**Background**

We are a specialist maker of handling machines and sell through dealers. Their customers are flour mills and packing plants that still stack bundled packs onto pallets by hand. They need a floor-standing palletising robot arm with a vacuum gripper, which a dealer can install and service. We expect to build 1,200 a year.

**Goals**

- Carry 50 kg at the tool flange, gripper included, with up to 15 kg of packs at a time.
- Reach 2,050 mm from the swing axis to the wrist centre, with stations anywhere around the robot.
- Pick from lanes that slope by up to 15° in any direction.
- Make a half turn at full load and full reach within 2 s.
- Pick rows of up to 550 by 330 mm. Pack patterns change daily without resetting the gripper, and up to half of its face may lie uncovered.
- Tolerate packs that differ by 20 mm in height.
- Let a dealer change any motor on site without parting a joint of the arm.

**Constraints**

- Floor area for the fixing: at most 750 by 750 mm, on concrete.
- Mass with gripper and floor fixing: at most 800 kg, for the dealers' lifting gear.
- Flour dust and wiping down: IP54.
- Tool flange to ISO 9409-1-100-6-M8, so that customers can fit other tools.
- ISO 10218-1: mechanical stops on the main axes. Every axis must hold its position when power fails.
- Motor cables must be enclosed, out of the way of falling packs.
- The control cabinet exists and stands apart. It supplies 400 V to the motors and 24 V; the site supplies air at 6 bar.
- Works cost: at most €25,000, for a dealer price near €50,000.

# The design

**What the load asks of the arm**

The worst working case is the arm stretched level with the gripper hanging down. With estimated masses of 75 kg for the lower arm, 85 for the elbow, 30 for the forearm and 25 for the wrist, the shoulder holds 9.81 × (75×0.44 + 85×0.87 + 30×1.38 + 75×1.9) ≈ 2,850 N m. The last term is wrist plus load. About the swing axis the inertia is some 500 kg m², of which the load alone gives 50 × 2.05² = 210.

**1. Six axes in series**

A four-axis arm with parallel links keeps its flange level by itself, but cannot follow a lane that slopes 15° sideways. A gantry over a circle of 2,050 mm radius needs a span above 4.1 m, with columns outside the permitted floor area. I take six axes in series: 150 mm from J1 to J2, an 870 mm lower arm, then 170 up and 1,016 along. That reaches 150 + 870 + √(170² + 1,016²) = 2,050 mm.

**2. A lower arm on one side only**

A forked arm needs a second hub and bearing at both ends. With one side, J1's peak of 3,530 N m tilts the J2 reducer's bearings, which allow 7,050; an overrun into J1's stop brings up to 73 kN × 0.227 m = 16,600 N m and is to be tested. So J2 must get a larger, heavier reducer, unless its bearings' limit for a single shock covers the blow; a lever of half the force would bend 36° instead of 18°, and let the dog slip over it. The free side lets cables enter on the J2 axis, so that reducer can be solid.

The arm is a hollow ductile-iron casting with 12 mm walls, 151 by 105 mm a little above mid-length. Even the full shoulder moment gives only some 15 N/mm² there. Stiffness decides: aluminium of the same section would bend more than twice as far. Elbow housing, gear case and forearm are aluminium A356, because each kilogram at the elbow costs J2 9.81 × 0.87 = 8.5 N m, and more along the forearm.

**3. Wrist motors behind the elbow**

Three 4.5 kg motors at the wrist would add 13.5 × 9.81 × 1.02 = 135 N m to J3. At the elbow, one rolls the whole forearm and two drive through concentric shafts inside it. The price is three bevel pairs in the wrist, and a controller that corrects for the coupled axes. All three motors are the same 1 kW type, for the cost aim.

Available torque is motor × gearing × 0.8, or the reducer's rating if lower:

| Axis | Needed, N m | Working of what is available | Rated / peak, N m |
|---|---|---|---|
| J1 | 1,570 peak, for the 2 s half turn | 14 × 126.5 × 0.8 | 1,415 / 3,530 |
| J2 | 2,850 held | 32 × 137 × 0.8 | 3,505 / 6,500, capped |
| J3 | 900 held | reducer limit | 1,175 / 2,930 |
| J4 | 245: 50 kg at 0.5 m, held out level; 63 on a 15° lane | reducer limit | 265 / 660 |
| J5 | 245: 50 kg at 0.5 m | 4 × 105 × 0.8 | 335 / 830 |
| J6 | 71: 2.3 kg m² to 355°/s in 0.2 s | 4 × 64.4 × 0.8 | 205 / 510 |

With the stretched arm upright, J2's uncapped peak of 8,760 N m would accelerate it with a sideways force of about 6.2 kN, 0.36 m above J1's bearings. These would see 8.76 + 6.2 × 0.36 = 11 kN m and allow 8.8, so the amplifier caps J2 at 6.5 kN m. The force falls to 4.6 kN. Arm and load also weigh on J1 from 0.15 m ahead, with 265 × 9.81 × 0.15 = 390 N m, so the bearings see 6.5 + 4.6 × 0.36 + 0.39 = 8.5 kN m. That is 3% below the limit on estimated masses: the cap must be set again from weighed parts.

**4. A stop that allows a full turn**

A fixed post 50 mm wide, met by the turret's 64 mm dog at a radius of 227 mm, would cost about 29° of travel. Instead the dog throws a loose lever from one buffer to the other, and J1 gets ±180°.

The lever is 50 by 25 mm S355. In an overrun it squeezes its buffer, then bends at an estimated 7 kN m. Of the 2.3 kJ of full speed the buffer takes a little; the other 2.2 or so bend the lever by 2.2/7 = 0.31 rad, or 18°, and it is then renewed. J2 and J3 stop on polyurethane buffers about 2° beyond their travel. With the arm stretched, some 410 kg m² turn about J2, which at 175°/s hold 1.9 kJ. Even if J2's buffer gave by 30 mm, half its thickness, the mean force would be 1.9/0.03 = 63 kN. At a radius of 215 mm that puts 63 × 0.215 ≈ 14 kN m on J1's bearings, which allow 8.8. So J1 too must get a larger reducer, unless its bearings' limit for a single shock covers the blow.

Either blow slows the stretched arm at about 33 rad/s² (16,600/500 or 14,000/410). Wrist and load, some 0.8 m beyond J4's bearings, then tilt these with 75 × 33 × 1.9 × 0.8 ≈ 3,800 N m; they allow 1,660. So both stops must also yield more softly over a longer way, unless the shock limits of J3 to J6 cover the blows. Stops soft enough for J4 may also spare J1 and J2 the larger reducers.

**5. Cables through the joints**

J1 and J3 have hollow reducers, each driven by an offset motor through a hollow centre gear. A steel pipe with a lip seal keeps grease off the cables, and flared nylon bushes line it. From the turret the harness runs through a lidded trough and a sheet duct to the J2 axis, then up inside the arm. It lies in a coil in the base, which shares J1's twist.

From the elbow on, gripper air and signals run outside, in a conduit with a separate stretch for J4 and for J5. A bought rotary feed-through takes them past J6.

**6. A gripper that ignores the pack pattern**

Separate cups need resetting when the pattern changes. A 40 mm foam face with 91 cells does not: each cell breathes through a 0.8 mm orifice, so an open one leaks little. At 0.3 bar, half the cells lift 45.5 × 804 mm² × 0.03 N/mm² ≈ 1,100 N. The face measures 376 by 640 mm, in three modules.

It hangs on four sprung rods with 25 mm of travel. Each rod stands in a spherical bearing, so a pad that lands off centre tilts without binding.

**7. Motors that come out backwards**

The elbow's joint slopes 35° down to the rear. With the cover off, the wrist motors slide straight back over the rim with their pinions on; J5's needs the J3 motor out first. The J3 motor leaves by a side hatch, J1's and J2's from under the turret's hood. The brakes sit in the motors, so the arm must be held first. A prop can slip, so for J2's motor the lower arm, and for J3's the forearm, must hang in a sling from the dealer's lifting gear; the manual must say so. For a wrist motor, the gripper must first hang plumb.

**Making it at 1,200 a year**

- **Base, turret, lower arm, wrist body and yoke:** sand-cast iron. Elbow housing, gear case and forearm: sand-cast aluminium. Patterns cost far less than dies at this size. They ask for 1.3° of draft and 3 mm of stock on milled faces.
- **Gears:** 16MnCr5, turned, hobbed or milled, and case hardened, nearly all with ground seats. Spurs are then honed and bevels lapped outside; 0.1 module of backlash covers the hardening growth.
- **Drive shafts, sleeves and pipes:** turned from 42CrMo4 or C45, and ground where bearings or seals run.
- **Large covers:** moulded in ABS, the hatch cap in PC-ABS, with oversize holes under washers.
- **Lids and duct sheets:** laser-cut steel, folded where needed.
- **Gripper frame and plates:** laser-cut 6061, drilled in jigs. The foam is moulded and glued on.
- **Bought:** motors with brakes and encoders, cycloidal reducers that include the joint bearings, bearings, seals, ejectors, valves, feed-through, connectors and conduit holders.

**Assembly and service**

1. Build the J1 gear, reducer, pipe and base onto the upturned turret. Turn it over onto an open stand and fit the stop lever.
2. Add the J2 reducer, lower arm, J1 and J2 motors, and the elbow unit.
3. Fit the gear case with its shafts, then forearm, wrist motors, wrist and flange. Shims set the bevel meshes.
4. Pull in the harness with the connector plate, then fit the J3 motor, which would block the tool socket.
5. Fit floor plate, covers, gripper and conduit.
6. In service, grease enters on one side of each reducer and leaves on the other.

**Check against the brief**

- 50 kg at the flange: met by calculation for the torques; not yet shown for J1's bearings, at 8.5 of 8.8 kN m until J2's cap is reset. The gripper, estimated at 30 to 34 kg and still to be weighed, leaves 16 to 20 for packs, against 15.
- Reach: met, 2,050 mm. Stations all round: met, ±180°.
- Lanes sloping 15°: met while the forearm rises no more than 20° above level (90 + 20 + 15 = J5's 125°); missed above that, which only pack tops more than about 1 m above the floor ask for (wrist at 1.53 m with the arm stretched, foam 0.52 m below). Do any of your lanes lie so high? If so, the robot needs a plinth.
- Half turn: 180/175 + 0.43 s of ramp ≈ 1.5 s; to be tested.
- Pack rows: met, 376 by 640 mm. Grip with half the face open: to be tested.
- Height differences: met from pick to pick, 25 mm; within one row, to be tested.
- Motor change: met without parting a joint, but for J2 and J3 safe only with the arm in its sling.
- Floor area: met, 660 by 640 mm.
- Mass: met by estimate, 672 kg.
- IP54: to be tested. It rests on sealed motors and plugs, not on the covers.
- Flange: met, six M8 on a 100 mm circle round a 63 mm recess. Stops: fitted, but missed at J1, whose stop overloads J2's bearings, and at J2, whose stop overloads J1's; both overload J4's. To be worked out for both: the reducer maker's limit for a single shock or, if that is too low, a larger reducer with new seats, for J1 in base and turret, for J2 in turret and arm; and softer stops for the joints beyond, which may make the larger reducers needless. J3's blow has to be worked out likewise. The overruns are to be tested. Brakes: fitted on all six motors; their hold is to be tested.
- Enclosed motor cables: missed over some 40 mm at the J2 axis, between the cable guide and the arm's open hub, where only braid covers them. A dished lid must close the gap; its clearance from the duct, and from the harness that turns with the arm, has to be worked out.
- Supplies: met, with 400 V motors, 24 V brakes and 6 bar ejectors, but the encoders need 5 V: do your cabinet's amplifiers give it?
- Cost: not costed; the sum against €25,000 is still to be drawn up, with any larger reducers in it. Identical wrist motors, sand castings and bought reducers serve it.

Weak spots: at the ends of J4 and J5 the conduit bends to an estimated 55 mm radius, against a usual 135, so it wears. This stays open, as steep lanes use J5 up to its end: the conduit needs longer loops there, and J4's working range a limit in the controller. The J3 stop pin presses hard on its aluminium bore in an overrun, which needs a test.

The model that follows has no lid at the hub, no larger reducer at J1 or J2, no softer stops, no longer conduit loops and no plinth. The lid, the stops with the reducers that they load, J2's cap and the conduit hold up its release; the plinth waits for your answer.

design.py (build123d, millimetres) builds the pieces and their assembly, and ends with product, the parts list, where each made piece names the folder of its shop programs. Its other words: bodies: what moves as one, the first standing still; joins: how the copies of a body hold; joints: a tree, each at 0 in the pose drawn; stops: copies that meet at the end of a range; couples: gears, screws, belts and cables; followers: pushed along until they touch; springs: their two ends; order: each copy with the way it comes from, and how far; show: about six seconds of the product at work; stands: false if it is held, hung or bolted down; mounted: what a wall, door or bench holds; pushed: stays until it is moved on; yearly: how many are made in a year; spec: the ratings, loads, sizes and flows of such a product; drives: what moves each axis; tools: tool points with their payload; harnesses: wires and cables with their ends, holds and runs, cut to length. Part 1 of 7:

FILE: design.py
"""Six-axis palletising robot, 50 kg at 2,050 mm reach, with a foam vacuum gripper."""

import math
from dataclasses import astuple, dataclass, replace
from functools import cache

from build123d import *


# Each link has its own frame: x to the rear, y to the arm's right, z up. A place is given by an axis,
# two coordinates across it (x: y, z; y: x, z; z: x, y) and a level along it.
# An outline is a list of corners (u, v), or (u, v, radius) where the corner is rounded.

PITCH = {4: 0.7, 5: 0.8, 6: 1, 8: 1.25, 10: 1.5, 12: 1.75, 16: 2, 20: 2.5}  # ISO 261
CLEARANCE = {4: 4.5, 5: 5.5, 6: 6.6, 8: 9, 10: 11, 12: 13.5, 16: 17.5, 20: 22}  # ISO 273
COVER_CLEARANCE = {5: 6, 6: 7.5}  # under a washer, for the mouldings' scatter
COUNTERBORE = {4: 8, 5: 10, 6: 11, 8: 15, 10: 18, 12: 20, 16: 26, 20: 40}
CAP_HEAD = {4: (7, 3), 5: (8.5, 4), 6: (10, 5), 8: (13, 6), 10: (16, 8), 12: (18, 10), 16: (24, 14), 20: (30, 17)}  # ISO 4762
SUNK_HEAD = {4: (9, 2.5)}  # ISO 10642
CENTRE = (0, 0)
DRAFT = math.tan(math.radians(1.3))  # sand castings
STOCK = 3  # on cast faces that are machined
PILOT_PLAY = 0.06  # off the spigot's diameter
BUSH_GRIP = 0.06  # turned bushes in bored seats
BEARING_GRIP = 0.0105  # pressed rings: journals k5 to m5, seats N7; the bearings have C3 play
BEARING_PLAY = 0.012  # sliding rings, so that no press force passes the balls: seats H7, journals g6
BOND_PLAY = 0.02  # rings that slide while a mesh is shimmed, and are then bonded with retaining compound
DOWEL_PLAY = 0.02  # in the piece that comes off
JIG_LEAD = 0.2  # a jig's reamer goes this near to the floor of a blind hole
PIN_GRIP = 0.02  # of a diamond pin's p6 shank in its reamed hole
MARK = (2.5, 1.5)  # width and depth of the witness marks, which meet with the lower arm upright, the forearm level and the flange down


def polar(radius, angle, centre=CENTRE):
    return centre[0] + radius * math.cos(math.radians(angle)), centre[1] + radius * math.sin(math.radians(angle))


def circle_of(count, d, start=0, centre=CENTRE):
    return tuple(polar(d / 2, start + 360 * k / count, centre) for k in range(count))


def box_of(u0, u1, v0, v1, radius=0):
    return [(u0, v0, radius), (u1, v0, radius), (u1, v1, radius), (u0, v1, radius)]


def square_of(side, radius, centre=CENTRE):
    return box_of(centre[0] - side / 2, centre[0] + side / 2, centre[1] - side / 2, centre[1] + side / 2, radius)


def grid_of(us, vs):
    return tuple((u, v) for u in us for v in vs)


@dataclass(frozen=True)
class Screws:
    """A pattern of cap screws: the heads bear at level seat, the thread begins at level face."""
    axis: str
    spots: tuple
    size: int
    length: int
    seat: float
    face: float
    countersunk: bool = False

    @property
    def way(self):
        return 1 if self.face > self.seat else -1

    @property
    def thread_end(self):
        return self.seat + self.way * math.ceil(self.length + 1.6 * PITCH[self.size])

    def on(self, axis, centre=CENTRE, level=0):
        """A unit's pattern in the frame of the link that carries the unit."""
        spots = tuple((u + centre[0], v + centre[1]) for u, v in self.spots)
        return replace(self, axis=axis, spots=spots, seat=self.seat + level, face=self.face + level)


@dataclass(frozen=True)
class Pins:
    """Dowels across a joint at level face, pressed for half their length into the piece on the side way.
    The free half of a diamond pin is relieved toward the centre, where a pilot or a round dowel locates."""
    axis: str
    spots: tuple
    d: int
    length: int
    face: float
    way: int
    diamond: bool = False
    centre: tuple = (0, 0)

    def on(self, axis, level=0):
        return replace(self, axis=axis, face=self.face + level)

    def one(self, k):
        """Of a pair without a pilot, the first is round and the second a diamond."""
        return replace(self, spots=self.spots[k:k + 1], diamond=bool(k), centre=self.spots[0])


@dataclass(frozen=True)
class Post:
    """The seat of a cable clamp, which stands toward the side way; the harness runs at the angle turn."""
    axis: str
    spot: tuple
    level: float
    way: int
    turn: float

    def screws(self, pattern):
        spots = tuple(polar(along, self.turn, self.spot) for along, _ in pattern.spots)
        return replace(pattern, axis=self.axis, spots=spots, seat=self.level + self.way * pattern.seat, face=self.level)


@dataclass(frozen=True)
class Ring:
    """A bearing, seal or washer."""
    bore: float
    d: float
    width: float

    @property
    def journal(self):
        return self.bore + BEARING_GRIP

    @property
    def seat(self):
        return self.d - BEARING_GRIP

    @property
    def sliding_journal(self):
        return self.bore - BEARING_PLAY

    @property
    def sliding_seat(self):
        return self.d + BEARING_PLAY

    @property
    def bonded_journal(self):
        return self.bore - BOND_PLAY

    @property
    def bonded_seat(self):
        return self.d + BOND_PLAY


@dataclass(frozen=True)
class Wave:
    """A wave washer, and the gap that it works in."""
    bore: float
    d: float
    sheet: float
    gap: float
    free: float
    waves: int = 6


@dataclass(frozen=True)
class Gland:
    """An O-ring in a groove of a spigot, which seals in a bore of diameter d."""
    d: float
    cord: float
    level: float

    @property
    def groove(self):
        return Ring(self.d - 2 * (1 - SQUEEZE) * self.cord, self.d + 1, round(1.33 * self.cord, 1))


@dataclass(frozen=True)
class Gear:
    module: float
    teeth: int
    width: float

    @property
    def pitch_d(self):
        return self.module * self.teeth

    @property
    def tip_d(self):
        return self.module * (self.teeth + 2)

    @property
    def root_d(self):
        return self.module * (self.teeth - 2.5)


@dataclass(frozen=True)
class Motor:
    """A braked servo motor: its flange on z = 0, its shaft toward -z."""
    flange: float
    corner: float
    pilot: float
    shaft_d: float
    shaft_length: float
    stator: float
    brake: float
    encoder_d: float
    encoder: float
    screws: Screws
    end_screw: int
    washer: Ring
    plug: int


@dataclass(frozen=True)
class Reducer:
    """A cycloidal reducer: the carrier's output face on z = 0. case: (diameter, from, to) of the case's three steps.
    drain: (level, angle) of the grease outlet in the case, beyond the discs as seen from the input."""
    hub: float
    length: float
    hollow: float
    case: tuple
    input_d: float
    input_span: tuple
    ratio: float
    case_screws: Screws
    hub_screws: Screws
    wet_screws: bool = False
    pins: Pins = None
    drain: tuple = None

    @property
    def pilot(self):
        return self.case[2][0]

    @property
    def seat(self):
        return self.case[1][2]

    @property
    def sealed(self):
        """The diameter that the case's O-ring lies round: outside the screws, if these come from the grease."""
        return round(2 * math.hypot(*self.case_screws.spots[0])) + self.case_screws.size if self.wet_screws else self.pilot


# ---------------------------------------------------------------- axes and pose
FLOOR_PLATE = 25
SHOULDER = (-150, 565)  # J2, from J1 and the mounting face
LOWER_ARM = 870
ELBOW_RISE = 170
FOREARM = 1016
HAND = 175
SWING, LEAN, DIP, TWIST = 8, 36, 3, -8  # J1; lower arm back from upright; forearm below level; J6

# ---------------------------------------------------------------- bought drive units
KEYS = {12: (4, 1.8), 14: (5, 2.3), 15: (5, 2.3), 22: (6, 2.8), 32: (10, 3.3)}  # DIN 6885: width, depth in the hub
MOTOR_SHOULDER = 4
ENCODER_PLUG, SOCKET_RIM, SOCKET_DEPTH = 12, 4, {12: 9, 17: 10, 23: 12, 40: 16}  # round plugs M12 to M40, IP67
J1_MOTOR = Motor(130, 26, 110, 22, 32, 160, 42, 80, 33, Screws("z", circle_of(4, 145, 45), 8, 25, 12, 0), 8, Ring(8.4, 28, 3), 23)
J2_MOTOR = Motor(174, 26, 114.3, 32, 40, 175, 42, 80, 33, Screws("z", circle_of(4, 200, 45), 12, 35, 18, 0), 10, Ring(10.5, 38, 3), 40)
J3_MOTOR = replace(J1_MOTOR, brake=32)
WRIST_MOTOR = Motor(90, 12, 70, 14, 24, 108, 28, 48, 24, Screws("z", circle_of(4, 100, 45), 6, 20, 8, 0), 5, Ring(5.3, 18, 1.5), 17)

J1_REDUCER = Reducer(250, 102, 80, ((280, 12, 63), (347, 63, 85), (280, 85, 100)), 116, (59, 73), 35,
                     Screws("z", circle_of(16, 316), 12, 40, 63, 85), Screws("z", circle_of(9, 200), 16, 45, -22, 0),
                     pins=Pins("z", circle_of(1, 200, 20), 8, 16, 0, 1, diamond=True))
J2_REDUCER = Reducer(245, 103, 0, ((282, 8, 21), (322, 21, 45), (274, 45, 88)), 76, (70, 92), 137,
                     Screws("z", circle_of(16, 302), 12, 45, 21, 45),
                     Screws("z", circle_of(6, 180, 18) + circle_of(6, 180, 42), 16, 50, -28, 0), drain=(30, 146))
J3_REDUCER = Reducer(176, 82, 60, ((200, 5, 6), (250, 6, 39), (200, 39, 70)), 92, (42, 56), 37,
                     Screws("z", circle_of(12, 228, 15), 10, 40, 17, 39), Screws("z", circle_of(9, 140), 12, 35, -18, 0), drain=(16, 90))
J4_REDUCER = Reducer(108, 66, 36, ((120, 5, 6), (160, 6, 63), (120, 63, 66)), 62, (35, 55), 37,
                     Screws("z", circle_of(12, 140, 15), 6, 25, 78, 63), Screws("z", circle_of(8, 88), 8, 40, -26, 0), wet_screws=True, drain=(28, 270))
J5_REDUCER = Reducer(94, 52, 22, ((130, 14, 32), (159, 32, 46), (130, 46, 50)), 30, (20, 46), 41,
                     Screws("z", circle_of(12, 146, 15), 6, 30, 51, 32), Screws("z", circle_of(16, 80)[1:8] + circle_of(16, 80)[9:], 6, 55, 45, 0),
                     pins=Pins("z", circle_of(2, 80), 6, 12, 0, -1, diamond=True))
J6_REDUCER = Reducer(94, 42, 0, ((108, 3, 16), (133, 16, 36), (104, 36, 48)), 24, (8, 42), 61,
                     Screws("z", circle_of(12, 121, 15), 5, 30, 16, 36), Screws("z", circle_of(12, 78, 15), 6, 16, -7, 0),
                     pins=Pins("z", circle_of(2, 78, 30), 6, 12, 0, -1, diamond=True), drain=(25, 0))
GREASE_WAY, DRAIN, DRAIN_PITCH, DRAIN_PLUG = 6, 10, 1, 8  # through a carrier; thread and length of the taper plugs, DIN 906
J1_DRAIN_SPOT = (0, 114)  # the J1 case lies inside the base, so this grease leaves by the carrier's face

BEARING_6820, BEARING_6816, BEARING_6810 = Ring(100, 125, 13), Ring(80, 100, 10), Ring(50, 65, 7)
BEARING_6807, BEARING_6806, BEARING_6006 = Ring(35, 47, 7), Ring(30, 42, 7), Ring(30, 55, 13)
BEARING_6903, BEARING_6902, BEARING_6901, BEARING_6001 = Ring(17, 30, 7), Ring(15, 28, 7), Ring(12, 24, 6), Ring(12, 28, 8)
# These take up the scatter of casting, reducer and centre gear, and preload its bearings with 440 and 310 N.
J1_WAVE, J3_WAVE = Wave(112, 124, 0.8, 3, 5), Wave(89, 99, 0.6, 2, 4)
J1_SEAL, J3_SEAL, TUBE_SEAL, TRUNNION_SEAL = Ring(80, 100, 10), Ring(60, 75, 8), Ring(30, 47, 7), Ring(35, 47, 7)
BORE_O_RINGS = {J1_REDUCER: J1_REDUCER.hollow, J3_REDUCER: J3_REDUCER.hollow, J4_REDUCER: 50}  # round the mouths of the hollow carriers
WASHER, SMALL_WASHER, PLUG_WASHER = Ring(6.4, 12, 1.6), Ring(5.3, 10, 1), Ring(6.2, 10, 1)  # for M6; for M5; DIN 7603
GASKET, SQUEEZE = 0.5, 0.2  # gaskets and O-rings lose a fifth of their thickness
GASKET_GAP = GASKET * (1 - SQUEEZE)

# ---------------------------------------------------------------- gearing
# Each mesh has 0.1 module of backlash, more than the quench takes: 0.25 at J1, where growth takes 0.11 at most and ovality 0.07.
# The shop has no gear grinder: once hardened, the spurs go to a gear maker to be honed to grade 6, the bevels to be lapped in pairs
BACKLASH, BEVEL_BACKLASH, SPLINE_PLAY = 0.05, 0.05, 0.04  # of the module: on each spur wheel, on each bevel wheel, in a spline
PRESSURE = math.radians(20)
CROWN = 0.3  # of the module: turned off the rim of a bevel gear
J1_PINION, J1_WHEEL, J1_SPLINE = Gear(2.5, 26, 17), Gear(2.5, 94, 15), Gear(2, 47, 14)
J2_PINION = Gear(2, 28, 22)
PIPE_FLANGE = (34, 6)  # wider than the pipe by; thick
PIPE_BORES, PIPE_FLARE = {J1_REDUCER: 74, J3_REDUCER: 51}, 7
GEAR_SHOULDER = 4  # between a centre gear's wheel and its bearing
J3_PINION, J3_WHEEL, J3_SPLINE = Gear(2, 22, 20), Gear(2, 76, 18), Gear(1.5, 50, 14)
J4_PINION, J4_WHEEL, J4_SPLINE = Gear(1.5, 33, 13), Gear(1.5, 76, 12), Gear(1.5, 30, 20)
J5_PINION, J5_WHEEL, J5_SPLINE = Gear(1.5, 33, 13), Gear(1.5, 65, 12), Gear(1, 26, 20)
J6_PINION, J6_WHEEL, J6_SPLINE = Gear(1.5, 36, 13), Gear(1.5, 38, 10), Gear(0.6, 17, 14)
BEVEL_PINION, BEVEL_WHEEL, MITRE, WRIST_SPUR = Gear(2, 24, 8.5), Gear(2, 32, 8.5), Gear(2, 16, 7.5), Gear(1.5, 48, 10)


def centres(pinion, wheel):
    return (pinion.pitch_d + wheel.pitch_d) / 2


# ---------------------------------------------------------------- floor plate and base
FLOOR_OUTLINE = box_of(-285, 375, -320, 320, 20)
FLOOR_ANCHORS = grid_of((-250, 45, 340), (-288, 288))
BASE_SOLE, BASE_FOOT, BASE_TOP, BASE_WALL = 2, 34, 256, 14
BASE_R = (226, 202)  # at the foot and at the top
BASE_OUTLINE = [(-235, -275, 30), (-140, -275, 30), (-95, -232, 40), (95, -232, 40), (140, -275, 30), (235, -275, 30),
                (235, 275, 30), (140, 275, 30), (95, 232, 40), (-95, 232, 40), (-140, 275, 30), (-235, 275, 30)]
BASE_SCREWS = Screws("z", grid_of((-194, 194), (-234, 234)), 20, 55, 32, 0)
BASE_PINS = Pins("z", ((-212, -165), (212, 165)), 12, 32, 0, -1)
LIFTING_EYES, EYE_THREAD = grid_of((-148, 148), (-247, 247)), 16  # for four eyebolts DIN 580, which come off on site
BASE_REAR, BOX_HALF, BOX_TOP = 300, 132, 196
BASE_WINDOW = box_of(-104, 104, 40, 166, 16)
BASE_DECK, BASE_THROAT = (119, 149), 140
J1_LEVEL = 143  # the J1 carrier's face
J1_OUTLET = ((0, 131), 214)  # place and level on the base's right side
# J1's stop is a lever, which the turret's dog throws from one buffer to the other: so it allows a full turn. An overrun squeezes the buffer,
# then bends the lever over the vee's knee at 7 kN m, 73 kN at the dog: the 2.2 kJ of full speed take 18 degrees, and the lever is renewed
STOP_PAD, STOP_PAD_TOP, VEE_FLOOR = box_of(-247, -160, -118, 118, 14), 150, -214
LEVER_PIVOT, LEVER_LENGTH, LEVER_WIDTH, LEVER, LEVER_THROW, LEVER_PLAY = (0, 45), 217, 50, 25, 20, 0.5
VEE_ANGLE, VEE_KNEE, VEE_RELIEF = 23, 95, 50  # the flanks' lean; their length from the pivot; their lean beyond the knee
SMALL_BUFFER, LEVER_BUFFER = Ring(13, 40, 30), 52  # of J1 and J3; its place along the lever
PIVOT_D, PIVOT_LENGTH, PIVOT_THREAD, PIVOT_HEAD = 25, 40, (20, 27), (36, 16, 12)  # ISO 7379
PIVOT_SEAT, PIVOT_BOSS = VEE_FLOOR + PIVOT_LENGTH - LEVER - 2 * LEVER_PLAY, box_of(-240, -168, -28, 28, 12)


def on_lever(lean, along, across):
    return polar(across, -lean, polar(along, 90 - lean, LEVER_PIVOT))


J1_BUFFER_SCREWS = Screws("x", tuple(on_lever(side * LEVER_THROW, LEVER_BUFFER, side * (LEVER_WIDTH + SMALL_BUFFER.d) / 2) for side in (-1, 1)),
                          12, 30, VEE_FLOOR - 14, VEE_FLOOR)
J1_DOG, J1_DOG_HALF = box_of(210, 234, 230, 285, 3), 32
PANEL_OUTLINE, PANEL = box_of(-124, 124, 20, 186, 8), 6
PANEL_SCREWS = Screws("x", grid_of((-114, 0, 114), (30, 176)), 6, 16, BASE_REAR + PANEL, BASE_REAR)
POWER_SOCKET, SIGNAL_SOCKET = ((-72, 103), 130), ((-18, 103), 83)  # place, and pitch of the screws: housings of size 24B and 10B


def socket_holes(pitch):
    return grid_of((-16, 16), (-pitch / 2, pitch / 2))


SOCKET_SCREWS = Screws("x", tuple((y + u, z + v) for (y, z), pitch in (POWER_SOCKET, SIGNAL_SOCKET) for u, v in socket_holes(pitch)),
                       4, 8, BASE_REAR + PANEL + 4, BASE_REAR + PANEL)
BATTERY_SPOT, AIR_INLET = (58, 120), (84, 58)
BATTERY_HOLES = circle_of(4, 108, 45)
BATTERY_SCREWS = replace(SOCKET_SCREWS, spots=BATTERY_HOLES).on("x", BATTERY_SPOT)
EARTH_SPOT, EARTH_SEAT, DECK_SEAT = (160, -55), BASE_DECK[0] - 10, BASE_DECK[0] + 2  # a bare boss and a spot face under the deck
EARTH_SCREW = Screws("z", (EARTH_SPOT,), 6, 12, EARTH_SEAT - WASHER.width, EARTH_SEAT)
EARTH_BAR, EARTH_BAR_SPOT, EARTH_WAYS, EARTH_PITCH = (100, 12), (10, 50), 9, 8  # inside the connector plate
EARTH_BAR_SCREWS = Screws("x", grid_of((-44, 44), (0,)), 4, 16, BASE_REAR - EARTH_BAR[1], BASE_REAR)
# Cushioned clamps for the harness: bore, and height of its middle over the seat. Two screws through its foot keep each from turning
BASE_CLAMP, ARM_CLAMP, DUCT_CLAMP, CHEEK_CLAMP, ELBOW_CLAMP = (26, 56), (22, 50), (22, 33), (15, 26), (22, 97)
CABLE_FOOT, CABLE_FOOT_HOLES, CABLE_SEAT = (46, 20, 4), grid_of((-17, 17), (0,)), 50
CAST_FOOT_SCREWS, SHEET_FOOT_SCREWS = [Screws("z", CABLE_FOOT_HOLES, 5, length, CABLE_FOOT[2], 0) for length in (16, 10)]
BASE_POST = Post("z", (-120, 70), DECK_SEAT, -1, 265)

# ---------------------------------------------------------------- turret
J1_SEAT = J1_LEVEL + J1_REDUCER.seat
J1_WHEEL_LEVEL, J1_SEAL_LEVEL = 270, 318  # the wheel's face, and the seal's shoulder
J1_BEARING_LEVEL = J1_WHEEL_LEVEL + J1_WHEEL.width + GEAR_SHOULDER
TURRET_R, TURRET_RIM, TURRET_TOP = 235, (268, 292), 322
J1_PIPE = TURRET_TOP - J1_LEVEL
CHEEK_OUTLINE = [(-205, 296, 10), (226, 296, 10), (240, 500, 40), (-50, 712, 70), (-215, 712, 50), (-275, 660, 50), (-275, 470, 80)]
CHEEK_PLATE, CHEEK_BACK, CHEEK_RIM, SHOULDER_R = 18, 80, 22, 168
J2_CHAMBER = CHEEK_BACK - 18  # the inner face of the motor's wall
J2_LEVEL = -45  # the J2 carrier's face
J1_MOTOR_SPOT, J1_MOTOR_LEVEL = polar(centres(J1_PINION, J1_WHEEL), 82), 314
TROUGH_X, TROUGH_TOP, TROUGH_END, TROUGH_WALL = (-66, 136), 417, -250, 24
LID = 3
TROUGH_SCREWS = Screws("z", grid_of((124,), (-35, -130, -225)) + ((-54, -225),), 5, 12, TROUGH_TOP + LID, TROUGH_TOP)
J2_RANGE = (-135, 90)  # forward and back from upright
# Each J2 buffer lies in a cradle, bored in a cast lug that takes the blow; its screw only keeps it there
STOP_R, J2_BUFFER, STOP_DOG = 215, Ring(13, 60, 40), 64
STOP_LEAD, CRADLE_PLAY = 19, 0.2  # degrees from the end of the range to a buffer's middle
BUFFER_SCREWS = Screws("y", (polar(STOP_R, 90 - J2_RANGE[0] + STOP_LEAD, SHOULDER), polar(STOP_R, 90 - J2_RANGE[1] - STOP_LEAD, SHOULDER)),
                       12, 45, -26, 2)
STOP_LUGS, LUG_TOP = ([(-219, 408, 4), (-258, 329, 5), (-222, 294, 5), (-160, 294, 5), (-160, 385, 12)],
                      [(10, 502, 4), (86, 476, 4), (62, 440, 10), (2, 454, 10)]), -36
STOP_WEBS, WEB_BACK = ([(-296, 500), (-286, 345, 30), (-224, 290, 5), (-150, 290), (-150, 500)],
                       [(-10, 550), (88, 530, 20), (100, 470, 20), (66, 428, 14), (-30, 440, 14)]), 34
TROUGH_POST, CHEEK_POST = Post("z", (58, -150), 314, 1, -75), Post("y", (28, 470), WEB_BACK - 2, 1, 90)
J1_GREASE, J2_GREASE = (-108, -38), (-46, 596)  # inlets
TURRET_EYE, EYE_SEAT = (172, -40), (36, TURRET_TOP - 2)  # for an eyebolt DIN 580, whose eye sweeps 63 across
HOOD_FOOT, HOOD_DEPTH, HOOD_BRIM, HOOD_FALL, COVER_WALL = 326, 260, 18, 22, 4
HOOD_OUTLINE = [(-212, HOOD_FOOT - HOOD_BRIM, 30), (226, HOOD_FOOT - HOOD_BRIM, 30), *CHEEK_OUTLINE[2:]]
HOOD_SCREWS = Screws("y", ((219, 350), (228, 475), (140, 560), (20, 648), (-135, 701), (-264, 565), (-224, 370)),
                     6, 16, CHEEK_BACK + COVER_WALL + WASHER.width, CHEEK_BACK)

DUCT_SLOPE, DUCT_HALF, DUCT_DEPTH, DUCT_PLATE, DUCT_SHEET, DUCT_BAR = 45, 52, 64, 6, 2, 15
DUCT_BARS = (70, 150, 230)  # down the duct from J2
DUCT_GUIDE, GUIDE_SEAT, GUIDE_FLARE = Ring(56, 102, 30), 80, 10
GUIDE_SCREWS = Screws("y", circle_of(4, 92, 0, SHOULDER), 4, 12, TROUGH_END - DUCT_PLATE, TROUGH_END)


def on_duct(along, across, radius=0):
    return (*polar(across, 90 - DUCT_SLOPE, polar(along, -DUCT_SLOPE, SHOULDER)), radius)


DUCT_POST = Post("y", on_duct(190, 0)[:2], TROUGH_END - DUCT_PLATE, -1, 180 - DUCT_SLOPE)
DUCT_FACE = [(-52, -24), (-24, -DUCT_HALF), (310, -DUCT_HALF), (362, 0), (310, DUCT_HALF), (-24, DUCT_HALF), (-52, 24)]
DUCT_SCREWS = Screws("y", grid_of((-54, 124), (322,)) + ((124, 404), (-54, 360)), 6, 16, TROUGH_END - DUCT_PLATE, TROUGH_END)
BAR_HOLES = (-30, 30)
BAR_SCREWS = Screws("y", tuple(on_duct(s, t)[:2] for s in DUCT_BARS for t in BAR_HOLES), 4, 16, TROUGH_END, TROUGH_END - DUCT_PLATE, countersunk=True)
DUCT_COVER_SCREWS = Screws("x", ((0, DUCT_BAR / 2),), 5, 12, DUCT_HALF + 2 * DUCT_SHEET, DUCT_HALF + DUCT_SHEET)  # in each end of a bar

# ---------------------------------------------------------------- lower arm
ARM_PARTING, ARM_OUTER, ARM_WALL = -172, -234, 12
HUB_R, HUB_RIM, CUP_R, CUP_FLOOR = 150, -40, 133, -75
HEAD_R, HEAD_RIM, HEAD_FACE, HEAD_ROOM_R, HEAD_FLOOR = 118, -154, -237, 97, -177
J3_LEVEL = -157  # the J3 carrier's face
# z; half width; y of the inner face; half width under the outer chamfers; half width of the outer face
ARM_ROWS = [(45, 138, -43, 84, 62), (135, 119, -49, 82, 62), (225, 99, -72, 79, 60), (315, 85, -98, 76, 57), (405, 78, -117, 74.5, 55),
            (495, 75.5, -129, 74, 54), (585, 76, -138, 75, 55), (675, 81, -147, 80, 60.5), (765, 93, -155, 92, 74), (855, 112, -157, 110, 92)]
ARM_WINDOW = box_of(-32, 32, 168, 246, 14)
ARM_CAP_OUTLINE = [(-66, 66, 50), (66, 66, 50), (66, 268, 8), (-66, 268, 8)]
ARM_CAP_SEAT, ARM_CAP, CAP_WALL = -231, 15, 3
ARM_CAP_SCREWS = Screws("y", grid_of((-46, 46), (152, 252)), 5, 12, ARM_CAP_SEAT - CAP_WALL - SMALL_WASHER.width, ARM_CAP_SEAT)
ARM_EARTH_SCREW = Screws("y", ((20, 156),), 6, 10, ARM_CAP_SEAT - WASHER.width, ARM_CAP_SEAT)
HEAD_LID_R, HEAD_LID_FOOT = 114, (72, 742)
LID_PLUG_SPOT, LID_PLUG = (62, 50), 16  # a spare way into the arm, from J3
HEAD_LID_SCREWS = Screws("y", tuple(polar(106, a, (0, LOWER_ARM)) for a in range(-20, 201, 44)) + ((-58, 756), (58, 756)),
                         5, 12, HEAD_FACE - LID, HEAD_FACE)
ARM_POST, TIE_SHEET = Post("y", (0, 215), ARM_CAP_SEAT, 1, 90), 6
TIE_BAR_SCREWS = Screws("y", grid_of((-42, 42), (205,)), 5, 12, ARM_CAP_SEAT - TIE_SHEET, ARM_CAP_SEAT)

# ---------------------------------------------------------------- elbow
J3_SEAT = J3_LEVEL + J3_REDUCER.seat
J3_WHEEL_LEVEL, J3_CHAMBER, J3_SEAL_LEVEL = -69, -48, -27.5  # the wheel's face, the chamber's roof, the seal's shoulder
J3_BEARING_LEVEL = J3_WHEEL_LEVEL + J3_WHEEL.width + GEAR_SHOULDER
ELBOW_FRONT, MOTOR_WALL, ELBOW_SIDES, ELBOW_PARTING, ELBOW_WALL, ELBOW_R = -118, -100, (-104, 150), 25, 14, 130
RIM_HEIGHT, RIM_SLOPE = 215, 35  # the cover's joint crosses x = 0 at this height
# y; x of the rim's rear end; the heel (x, z)
ELBOW_ROWS = [(-104, 152, (140, -44)), (-30, 222, (184, -54)), (ELBOW_PARTING, 224, (186, -56)), (90, 222, (184, -54)), (150 + STOCK, 194, (182, -52))]
J3_MOTOR_SPOT, J3_MOTOR_LEVEL = polar(centres(J3_PINION, J3_WHEEL), 10), -25
J3_PIPE = J3_MOTOR_LEVEL - J3_LEVEL
HATCH, HATCH_DOME, HATCH_BRIM, HATCH_CAP, HATCH_BOLTS = 140, 148, 176, 60, 81  # the cap leaves 5.5 round the motor
HATCH_SCREWS = Screws("y", grid_of((-HATCH_BOLTS, HATCH_BOLTS), (-30, 30)) + grid_of((0,), (HATCH_BOLTS, -HATCH_BOLTS)),
                      5, 12, ELBOW_SIDES[1] + CAP_WALL + SMALL_WASHER.width, ELBOW_SIDES[1]).on("y", J3_MOTOR_SPOT)
ROLL_AXIS = (0, ELBOW_RISE)
J4_MOTOR_SPOT = polar(centres(J4_PINION, J4_WHEEL), 36, ROLL_AXIS)
J5_MOTOR_SPOT = polar(centres(J5_PINION, J5_WHEEL), -39, ROLL_AXIS)
J6_MOTOR_SPOT = polar(centres(J6_PINION, J6_WHEEL), 119, ROLL_AXIS)
WRIST_MOTOR_SPOTS = (J4_MOTOR_SPOT, J5_MOTOR_SPOT, J6_MOTOR_SPOT)
# Three screws hold each wrist motor: the corner nearest the gear stack stays free.
WRIST_MOTOR_SCREWS = replace(WRIST_MOTOR.screws.on("x", level=MOTOR_WALL), spots=tuple(
    p for spot in WRIST_MOTOR_SPOTS for p in sorted(WRIST_MOTOR.screws.on("x", spot).spots, key=lambda q: math.dist(q, ROLL_AXIS))[1:]))
J4_WHEEL_LEVEL, J5_WHEEL_LEVEL, J6_WHEEL_LEVEL = -160, -147, -129  # front faces
CASE_OUTLINE = [(-100, 22, 12), (20, 22, 40), (126, 70, 30), (126, 276, 18), (-62, 276, 30), (-100, 238, 30)]
CASE_PLATE, CASE_NOSE, CASE_NOSE_R, CASE_FLOOR = -150, -183, 89, -166
CASE_LUG, CASE_LUG_FRONT = box_of(-98, -40, 24, 124, 10), -176
CASE_SCREWS = Screws("x", ((-82, 234), (-80, 96), (19, 265.5), (112, 262), (114, 170), (108, 82), (10, 40)), 8, 40, -142, ELBOW_FRONT)
CASE_PINS = Pins("x", ((-60, 50), (117, 236)), 8, 16, ELBOW_FRONT, 1)
CASE_GREASE, J3_GREASE = (-134, 193), (-76, -10)  # inlets
GREASE_BOSS, GREASE_SEAT = box_of(-108, -88, 180, 206, 6), -105
J3_RANGE = (-78, 225)  # forearm down and up from square to the lower arm
# J3's stop: a pin in the gear case's lug meets one of two buffers, which lie against a lug on the lower arm
STOP_PIN_SPOT, STOP_PIN_SEAT, STOP_PIN_HEAD, STOP_PIN_SHANK = (-149, 56), -96, (36, 38), (30, 42)
J3_STOP_LEAD = 16
STOP_PIN_R, STOP_PIN_ANGLE = math.hypot(*STOP_PIN_SPOT), math.degrees(math.atan2(*STOP_PIN_SPOT[::-1]))
J3_BUFFER_SCREWS = Screws("y", tuple(polar(STOP_PIN_R, STOP_PIN_ANGLE - end + side * J3_STOP_LEAD, (0, LOWER_ARM)) for end, side in zip(J3_RANGE, (1, -1))),
                          12, 30, -126, -140)
J3_STOP_PAD, J3_STOP_LUG = [(-72, 692, 20), (50, 684, 20), (50, 735, 20), (-72, 744, 20)], [(-34, 694, 3), (9, 691, 3), (11, 733, 3), (-32, 736, 3)]
J4_LEVEL = CASE_NOSE - J4_REDUCER.seat
# In the joint's plane: u down the slope from x = 0, v along y.
BONNET_BRIM = [(-138, -102, 8), (183, -102, 20), (266, -30, 20), (266, 90, 20), (235, 148, 14), (-138, 148, 8)]
BONNET_SCREWS = Screws("z", grid_of((-48, 60, 162), (-96, 142)) + grid_of((-130,), (-55, 25, 105)) + ((215, -64), (259, 0), (259, 75)),
                       5, 12, COVER_WALL + SMALL_WASHER.width, 0)
# Three points (x, y, z) of each facet: top, shoulder, back, two sides, two rear corners
BONNET_FACETS = [((0, 0, 276), (100, 0, 276), (0, 100, 276)), ((108, 0, 276), (108, 100, 276), (158, 0, 238)),
                 ((158, 0, 238), (158, 100, 238), (204, 0, 72)), ((0, -88, 215), (200, -88, 75), (108, -83, 276)),
                 ((0, 134, 215), (200, 134, 75), (108, 127, 276)), ((104, -88, 142), (204, -18, 72), (158, -64, 238)),
                 ((164, 134, 100), (204, 86, 72), (158, 110, 238))]
# Both clamps stand on the dry wall below the gear case; the first holds the harness on the J3 axis, clear of the pipe
ELBOW_POST, BAY_POST = Post("x", (52, 0), MOTOR_WALL + STOCK, 1, 0), Post("x", (0, -10), MOTOR_WALL + STOCK, 1, 90)
EQUIPMENT_HOLES = grid_of((-85, -61), (187, 211))  # in the left side, for the user's valves
USER_AIR, USER_SOCKET = (-70, 50), (-35, 50)

# ---------------------------------------------------------------- forearm; levels are x from J3
ADAPTER_FRONT, COLLAR_D, COLLAR_FRONT, FOREARM_PILOT = -284, 156, -302, 112
FOREARM_FRONT, FOREARM_R, CUFF_R = -845, 60, 62
EQUIPMENT_SEATS, EQUIPMENT_TOP = ((-715, 0), (-370, 0)), 61  # bosses for the conduit's rail
FOREARM_SCREWS = Screws("x", circle_of(10, 137, 18), 8, 30, COLLAR_FRONT, ADAPTER_FRONT)
WRIST_SCREWS = Screws("x", circle_of(4, 112, 11) + circle_of(4, 112, -11), 6, 20, FOREARM_FRONT - 8, FOREARM_FRONT)
FOREARM_PINS, WRIST_PINS = Pins("x", circle_of(1, 137), 6, 12, ADAPTER_FRONT, 1), Pins("x", circle_of(1, 96, 45), 6, 12, FOREARM_FRONT, 1)
ADAPTER_GLAND = Gland(FOREARM_PILOT, 1.5, ADAPTER_FRONT - 3)
TUBE_D, TUBE_BORE, SHAFT_D, RUN_OUT, NECK_D = 32, 20, BEARING_6903.sliding_journal, 14, 23
TUBE_SPIGOT = Ring(25, 30.5, 25)  # its mouth, seat and length: pressed into the spline sleeve, it bears 260 N m
TUBE_BEARINGS, TUBE_SEAL_LEVEL, TUBE_END = (-280, -168), -256, -131
TUBE_CLIP, SHAFT_CLIP, MITRE_RING = Ring(26.6, 36, 1.5), Ring(14.3, 21.5, 1), Ring(11.5, 18.1, 1)  # DIN 471, for shafts of 28, 15 and 12
BORE_CLIP = Ring(19.8, 29.4, 1.2)  # DIN 472, for a bore of 28
TUBE_SHIM = Ring(28.1, 35, 1)  # under the tube's circlip, chosen at assembly to leave 0.1 of end float
# The inner shaft is located both ways by its bearing in the motors' wall, whose rings have a circlip each; a cap closes the wall behind it
SHAFT_BEARING, END_CAP = ELBOW_FRONT + 3, Ring(25, 28, 4)

# ---------------------------------------------------------------- wrist; levels are from the wrist centre
WRIST_BACK = FOREARM + FOREARM_FRONT
NOSE_R, NOSE_SIDES = 46, (-46, 40)
NOSE_FLOOR, TRUNNION_LIP = -27.5, NOSE_SIDES[0] + 2
NECK_ROWS = [(20, 37, 32), (45, 38, 32.5), (80, 41, 38), (120, 45, 44), (150, 46.5, 46)]  # x, half width, half height
QUILL_BEARINGS, QUILL_THREAD, LOCK_NUT = (75, 145), (159.5, 168), Ring(30, 45, 9)
QUILL_END = QUILL_THREAD[1] + RUN_OUT + J5_SPLINE.width
STEADY_LEVEL = QUILL_END + 6 - FOREARM  # from J3: this bearing keeps the inner shaft from whirling
TUBE_FRONT = STEADY_LEVEL + BEARING_6903.width + 0.5
BEVEL_BORE, BEVEL_KEY, SHAFT_KEY, SHIM = 68, (64, 80), (-128, -118), Ring(12.1, 16, 1)
MITRE_BEARINGS, MITRE_KEY, MITRE_CLIP, MITRE_END = (26, 52), (62, 76), 78, 82  # from the apex
MITRE_SPLINE, MITRE_PILOT, MITRE_HUB = 70, (8.5, 90), 16  # the inner mitre's spline begins; its pilot's diameter and end
END_FLOAT = 2  # the inner shaft slides on that spline, which takes up the forearm's scatter and growth
QUILL_SHIM, BEVEL_SHIM = Ring(45, 54.8, 1), Ring(22, 27.8, 1)  # chosen at assembly, to set each mesh and the quill's clamp
SLEEVE_D, TRUNNION_D, SLEEVE_FLANGE, SLEEVE_END = 36, 38, 54, 60
TAIL_BEARING = SLEEVE_END - BEARING_6901.width  # the inner mitre's second one is smaller, so that it passes the first one's seat
SLEEVE_SCREWS = Screws("z", circle_of(4, 46, 45), 4, 10, SLEEVE_END, SLEEVE_END - 4)
SLEEVE_GLAND, CENTRING_GLANDS = Gland(TRUNNION_D, 1.5, 51.5), [Gland(BEARING_6006.d, 1.5, WRIST_BACK + side * 4) for side in (-1, 1)]
CROSS_DROP = centres(WRIST_SPUR, WRIST_SPUR)
YOKE_R, YOKE_RING, YOKE_CHEEK, YOKE_FLOOR = 90, (53, 72), (-88, -48), -62
YOKE_OUTLINE = [(-43, -120, 46), (43, -120, 46), (61, 55, 53), (-61, 55, 53)]
BRIDGE_R, BELL_R, YOKE_COLLAR = 24, 68, (71, 46)  # the collar is the step on the ring's inner face: its radius and level
J5_LEVEL, J6_LEVEL = NOSE_SIDES[1], -161
J6_SEAT = J6_LEVEL + J6_REDUCER.seat
WRIST_CAP_FACE, WRIST_LID = 100, 6
WRIST_LID_SCREWS = Screws("y", tuple(polar(47, a) for a in (-25, 35, 90, 145, 205)) + tuple(polar(43.5, a, (0, -CROSS_DROP)) for a in (-25, -90, -155)),
                          4, 12, YOKE_CHEEK[0] - GASKET_GAP - WRIST_LID, YOKE_CHEEK[0])
WRIST_GREASE, J6_GREASE = (22, -14), (0, -97)  # the wrist's outlet; the J6 inlet
FLANGE_D, FLANGE_RECESS, FLANGE_CIRCLE = 125, 63, 100  # ISO 9409-1-100-6-M8
FLANGE_PIN = Pins("z", circle_of(1, FLANGE_CIRCLE, 90), 8, 16, 0, 1, diamond=True)

# ---------------------------------------------------------------- gripper; levels are from the tool flange
# The gripper hangs on a rotary feed-through, which takes air and bus across J6: its rotor is the mount, its stator is screwed to the yoke's stay.
MOUNT_D, MOUNT = 132, 70
STATOR, STATOR_TOP, STATOR_LUG, LUG_FOOT = Ring(120, 146, 34), -6, box_of(66, 92, -32, 32, 4), -10
INLET_SPOTS, OUTLET_BLOCK, OUTLET_SPOT = grid_of((-12, 12), (8,)), box_of(-22, 2, -90, -56, 3), (-78, -56)
MOUNT_SCREWS = Screws("z", circle_of(6, FLANGE_CIRCLE), 8, 40, -28, 0)
DECK, DECK_END, BEAM_X, BEAM = 10, 236, 100, (44, 20)
DECK_FOOT, FRAME_SIDE = -MOUNT - DECK, BEAM_X + BEAM[0] / 2
BEAM_FOOT = DECK_FOOT - BEAM[1]
DECK_OUTLINE = [(-FRAME_SIDE, -DECK_END, 8), (FRAME_SIDE, -DECK_END, 8), (FRAME_SIDE, -75, 16), (180, -35, 12), (180, DECK_END, 12),
                (-FRAME_SIDE, DECK_END, 8), (-FRAME_SIDE, 70, 16), (-198, 70, 12), (-198, -196, 16), (-FRAME_SIDE, -196, 16)]
DECK_WINDOW = box_of(-70, -5, 90, 205, 14)
DECK_SCREWS = Screws("z", circle_of(6, FLANGE_CIRCLE, 30), 8, 25, DECK_FOOT, -MOUNT)
DECK_PINS = Pins("z", circle_of(2, 116, 17), 6, 12, -MOUNT, -1)
BEAM_HOLES = (-203, -45, 203)
BEAM_SCREWS = Screws("z", tuple((side * BEAM_X, side * y) for side in (1, -1) for y in BEAM_HOLES), 8, 25, -MOUNT, DECK_FOOT)
ROD_Y, ROD_D, STROKE = 255, 16, 25
ROD_SPOTS = grid_of((-BEAM_X, BEAM_X), (-ROD_Y, ROD_Y))
ROD_PLAY = 0.3  # four rods run in their bushes at once
ROD_WASHER = Ring(9, 28, 3)  # ISO 7094; wider than the bush, so that the pad hangs on the beam
ROD_SCREWS = Screws("z", ROD_SPOTS, 8, 30, ROD_WASHER.width + DECK_FOOT, DECK_FOOT)  # they bite by 9 with the springs still slack
BEAM_BUSH = Ring(ROD_D, 18, BEAM[1])  # ISO 3547
# A truss hangs under each end of the beams and carries the rods' lower bushes; knee braces stay it lengthwise.
TRUSS, TRUSS_FACE, TRUSS_FOOT, TRUSS_BAR = 15, 225, -210, 16
TRUSS_Y, TRUSS_POST = TRUSS_FACE - TRUSS / 2, FRAME_SIDE - BEAM[0]
TRUSS_NOTCH = (70, -186)  # the vee's upper edges: where they leave the beams, and the level at which they meet
TRUSS_WINDOW = [(TRUSS_POST, -118, 4), (TRUSS_POST, TRUSS_FOOT + TRUSS_BAR, 6), (16, TRUSS_FOOT + TRUSS_BAR, 4)]
TRUSS_SCREWS = Screws("z", grid_of((-11, 11), (-TRUSS_Y, TRUSS_Y)), 6, 25, DECK_FOOT - 7, BEAM_FOOT)  # about a beam
BRACE, BRACE_RUN, BRACE_RISE = (19, 5), 120, 90
BRACE_HEAD = (TRUSS_Y - BRACE_RUN, BEAM_FOOT + BEAM[1] / 2)
BRACE_KNEE = (TRUSS_Y, BRACE_HEAD[1] - BRACE_RISE)
BRACE_SCREWS = Screws("x", tuple((side * y, z) for side in (-1, 1) for y, z in (BRACE_HEAD, BRACE_KNEE)), 6, 16, FRAME_SIDE + BRACE[1], FRAME_SIDE)
BUSH_SEAT, BUSH_D, BUSH_HEAD, BUSH_FOOT, BUSH_BLOCK = 24, 34, 30, -195, 20
BLOCK_FOOT = BUSH_FOOT + BUSH_HEAD
BLOCK_SCREWS = Screws("y", grid_of((-BEAM_X - 13, -BEAM_X + 13, BEAM_X - 13, BEAM_X + 13), (BLOCK_FOOT + BUSH_BLOCK / 2,)), 6, 25,
                      TRUSS_FACE - TRUSS, TRUSS_FACE)
ROD_SOCKET, SPRING_D, SPRING_WIRE, SPRING_PRELOAD = Ring(19, 50, 12), 28, 3.2, 18
# Two wide modules and a narrow one, each with its own plate and foam
MODULE, MODULE_X, SIDE_MODULE, SIDE_MODULE_X = (150, 640), 78, (56, 640), 195
PAD_TOP, PAD_PLATE, FOAM = -305, 15, 40
# Each rod stands in a spherical plain bearing, ISO 12240-1 GE 12, and slides on its own: a pad that lands off centre tilts, by up to 5 degrees,
# and puts no moment into the bushes. Only the straight float is listed as a joint
SWIVEL, SWIVEL_BALL = Ring(12, 22, 7), Ring(12, 18, 10)
SWIVEL_LEVEL, SWIVEL_WASHER = PAD_TOP + SWIVEL.width / 2, Ring(8.4, 16, 1.6)
SWIVEL_FOOT = SWIVEL_LEVEL - SWIVEL_BALL.width / 2
SWIVEL_SCREWS = Screws("z", ROD_SPOTS, 8, 20, SWIVEL_FOOT - SWIVEL_WASHER.width, SWIVEL_FOOT + 0.5)
ROD_SOCKET_SCREWS = Screws("z", circle_of(2, 41, 90), 5, 25, PAD_TOP + ROD_SOCKET.width, PAD_TOP)  # midway between two channels
ROD_SHANK, ROD_FLATS, ROD_COLLAR = 20, (17, 10), (PAD_TOP + 31, PAD_TOP + 34)  # the flats lie under the spring's collar: across them, and wide
CELL_PITCH = 50
PAD_COLUMNS, PAD_ROWS = (-CELL_PITCH, 0, CELL_PITCH), tuple(CELL_PITCH * k for k in range(-6, 7))  # of a wide module
CHANNEL, CROSS_CHANNEL = (12, 6), 20
# Each module has a port at both ends: the near one takes the hose, and flour is blown out of the channels by the far one, which is plugged.
PORT_X, PORT_THREAD, PORT_BORE, PORT_HEIGHT = -CELL_PITCH / 2, (12, 8), 8, 16
PORT_XS = (-MODULE_X - PORT_X, MODULE_X + PORT_X, SIDE_MODULE_X)
FITTING_D, FITTING_RISE, FITTING_ARM = 20, 18, 14
# A cell that no pack covers leaks 4 litres a minute through its orifice. With half of them open the ejectors keep 0.3 bar, and the rest lift 1,100 N.
CELL, ORIFICE, ORIFICE_SHEET = 32, 0.8, 0.8
CARRIER, CARRIER_X, CARRIER_END, CARRIER_BAR = 10, (-118, 222), 205, 30
CARRIER_TOP, CARRIER_SPINE = PAD_TOP + CARRIER, (55, 85)
CARRIER_HOLES, SIDE_CARRIER_HOLES = [grid_of((-x, x), (CARRIER_BAR / 2 - CARRIER_END, CARRIER_END - CARRIER_BAR / 2)) for x in (CELL_PITCH / 2, 17)]
CARRIER_SCREWS = Screws("z", tuple((x + u, v) for x, holes in ((-MODULE_X, CARRIER_HOLES), (MODULE_X, CARRIER_HOLES), (SIDE_MODULE_X, SIDE_CARRIER_HOLES))
                                   for u, v in holes), 6, 20, CARRIER_TOP, PAD_TOP)
EJECTOR, EJECTOR_CAP, EJECTOR_SPOTS, UNIT_FOOT = (56, 170, 82), 12, ((195, 20), (115, 20)), 5
EJECTOR_PORT, EJECTOR_FEET = -10, ((0, -104), (-18, 104))
EJECTOR_SPIGOT = box_of(-18, 18, 22, 66, 6)  # by which each cap sits in the body
EJECTOR_SCREWS = Screws("z", tuple((x + u, y + v) for x, y in EJECTOR_SPOTS for u, v in EJECTOR_FEET), 5, 12, CARRIER_TOP + UNIT_FOOT, CARRIER_TOP)
GAUGE, GAUGE_SPOT = Ring(34, 42, 22), (122, 84)  # on the rear cap
FILTER_SPOT, FILTER_HEAD, FILTER_BOWL, FILTER_HEIGHT, FILTER_OUTLET = (72, -122), (44, 36, 42), (52, -18, 88), 64, 38
FILTER_FEET = grid_of((0,), (-FILTER_HEAD[1] / 2 - 7, FILTER_HEAD[1] / 2 + 7))
FILTER_SCREWS = Screws("z", tuple((FILTER_SPOT[0] + u, FILTER_SPOT[1] + v) for u, v in FILTER_FEET), 5, 12, CARRIER_TOP + UNIT_FOOT, CARRIER_TOP)
# middle on the deck; width, length, height
JUNCTION_BOX, TOOL_MODULE = ((4, -165), (100, 110, 52)), ((-150, -20), (76, 110, 34))
VALVE_BLOCK, REGULATOR = ((135, 85), (80, 200, 24)), ((42, 150), (50, 64, 42))
VALVES, SENSORS, SENSOR = (16, 38, 60, 82), (-80, -16), (32, 32, 26)  # along the block; a sensor's housing

UNIT_SCREWS = Screws("z", tuple((x, y + s * (size[1] / 2 + 7)) for (x, y), size in (JUNCTION_BOX, TOOL_MODULE, VALVE_BLOCK, REGULATOR)
                                for s in (-1, 1)), 5, 12, 4 - MOUNT, -MOUNT)

# ---------------------------------------------------------------- tool conduit
# Each wrist axis has its own stretch. J4 winds the rear one round the forearm, and draws it through a ring from a loop behind the elbow.
# J5 swings the front one, which a whip holds up. J6 leaves it alone.
CONDUIT, CLAMP, CLAMP_FOOT, CLAMP_STUD = 29, Ring(38.6, 58, 34), 76, 12
# On the elbow
BRACKET, BRACKET_TOP, STORE_SPOT, STORE_LEAN = 15, 237, (-110, 110), 25
BRACKET_FACE = ELBOW_SIDES[1] + BRACKET
BRACKET_OUTLINE = [(-128, 92, 14), (-94, 92, 14), (-24, 164, 14), (-24, 196, 14), (-112, 196, 30), (-136, BRACKET_TOP, 3), (-166, BRACKET_TOP, 3), (-166, 180, 40)]
STORE_SCREWS = Screws("y", grid_of((-85, -40), (180,)), 8, 25, BRACKET_FACE, ELBOW_SIDES[1])
SLIDE_RING, SLIDE_X, SLIDE_FOOT, SLIDE_TURN = Ring(55, 74, 30), -151, 60, 12
# On the forearm
RAIL_X, RAIL, RAIL_SPACER, CLAMP_X = (-775, -345), (50, 8), Ring(6.4, 16, 10), -530
RAIL_TOP = EQUIPMENT_TOP + RAIL_SPACER.width + RAIL[1]
RAIL_SCREWS = Screws("z", EQUIPMENT_SEATS, 6, 30, RAIL_TOP, EQUIPMENT_TOP)
WHIP_SPOT, WHIP_TURN, WHIP_D, WHIP_GRIP = (-675, 18), 18, 4, 22
WHIP_RISE, WHIP_R, WHIP_BEND, WHIP_TIP = 52, 170, 98, 80
WHIP_RING, WHIP_DROP, WHIP_EAR = Ring(43, 70, 64), 35, 44
# On the yoke: x along the stay, levels from the tool flange
STAY_TURN, STAY_REACH, STAY_SHEET = 255, 260, 6
STAY_TOP = HAND + J6_LEVEL + J6_REDUCER.case_screws.seat
STAY_FOOT, STAY_END = STAY_TOP - STAY_SHEET, STAY_REACH - 22
STAY_OUTLINE = [(38, -50), (74, -50, 16), (120, -24, 60), (STAY_END, -24, 4), (STAY_END, 24, 4), (120, 24, 60), (74, 50, 16), (38, 50)]
# Three of the J6 case's screws are longer, and hold the stay too
J6_CASE_SCREWS = replace(J6_REDUCER.case_screws, spots=J6_REDUCER.case_screws.spots[:7] + J6_REDUCER.case_screws.spots[10:])
STAY_SCREWS = Screws("z", circle_of(12, 121, -30)[:3], 5, 35, STAY_FOOT, HAND + J6_SEAT)
STATOR_SCREWS = Screws("z", grid_of((82,), (-25, 25)), 5, 40, LUG_FOOT, STAY_FOOT)
HOLDER_FOOT = 10
HOLDER_SCREWS = Screws("z", grid_of((STAY_REACH - 42,), (-13, 13)), 5, 16, STAY_TOP + HOLDER_FOOT, STAY_TOP)


# ================================================================ features
CUTS = []  # the machined features of the pieces built so far, for their programs


def note(kind, **sizes):
    CUTS.append({"kind": kind, **sizes})


def point(axis, spot, level):
    u, v = spot[:2]
    return Vector({"x": (level, u, v), "y": (u, level, v), "z": (u, v, level)}[axis])


def across(axis, level):
    return {"x": Plane.YZ.offset(level), "y": Plane.XZ.offset(-level), "z": Plane.XY.offset(level)}[axis]


def place(axis, spot=CENTRE, level=0, way=1, turn=0):
    """Stands a piece on a spot, with its z along the axis (way -1: against it) and its x at an angle."""
    return Plane(point(axis, spot, level), point(axis, polar(1, turn), 0), point(axis, CENTRE, way)).location


def neighbours(corners):
    """Each corner with its radius and the directions to the corners before and after it."""
    spots = [Vector(c[:2]) for c in corners]
    return [(p, c[2] if len(c) > 2 else 0, (spots[k - 1] - p).normalized(), (spots[(k + 1) % len(spots)] - p).normalized())
            for k, (p, c) in enumerate(zip(spots, corners))]


def inset(corners, amount):
    sense = math.copysign(1, sum(a[0] * b[1] - a[1] * b[0] for a, b in zip(corners, [*corners[1:], corners[0]])))
    moved = []
    for p, radius, back, ahead in neighbours(corners):
        sine = sense * ahead.cross(back).Z
        q = p + (back + ahead) * (amount / sine)
        moved.append((q.X, q.Y, radius and max(radius - math.copysign(1, sine) * amount, 1)))
    return moved


def sketch(plane, corners):
    turns = []
    for p, radius, back, ahead in neighbours(corners):
        half = math.radians(back.get_angle(ahead)) / 2
        reach = radius / math.tan(half)
        crown = p + (back + ahead).normalized() * (radius / math.sin(half) - radius) if radius else None
        turns.append((p + back * reach, crown, p + ahead * reach))
    with BuildSketch(plane) as drawn:
        with BuildLine():
            for k, (start, crown, end) in enumerate(turns):
                Line(turns[k - 1][2], start)
                if crown is not None:
                    ThreePointArc(start, crown, end)
        make_face()
    return drawn.sketch.face()


def prism(axis, corners, start, end, mode=Mode.ADD):
    extrude(sketch(across(axis, start), corners), abs(end - start), dir=point(axis, CENTRE, end - start).normalized(), mode=mode)


def drafted(axis, corners, *levels, mode=Mode.ADD):
    """An outline lofted through (level, inset) pairs, which give it its draft and its eased edges."""
    loft([sketch(across(axis, level), inset(corners, amount)) for level, amount in levels], ruled=True, mode=mode)


def taper(start, end, edge=0, slope=DRAFT, first=0):
    """Levels for a wall that draws from start to end, where its edge is rounded off."""
    way, lean = math.copysign(1, end - start), first + abs(end - start) * slope
    if not edge:
        return (start, first), (end, lean)
    return (start, first), *((end - way * edge * (1 - math.sin(a)), lean + edge * (1 - math.cos(a))) for a in map(math.radians, (0, 30, 60, 90)))
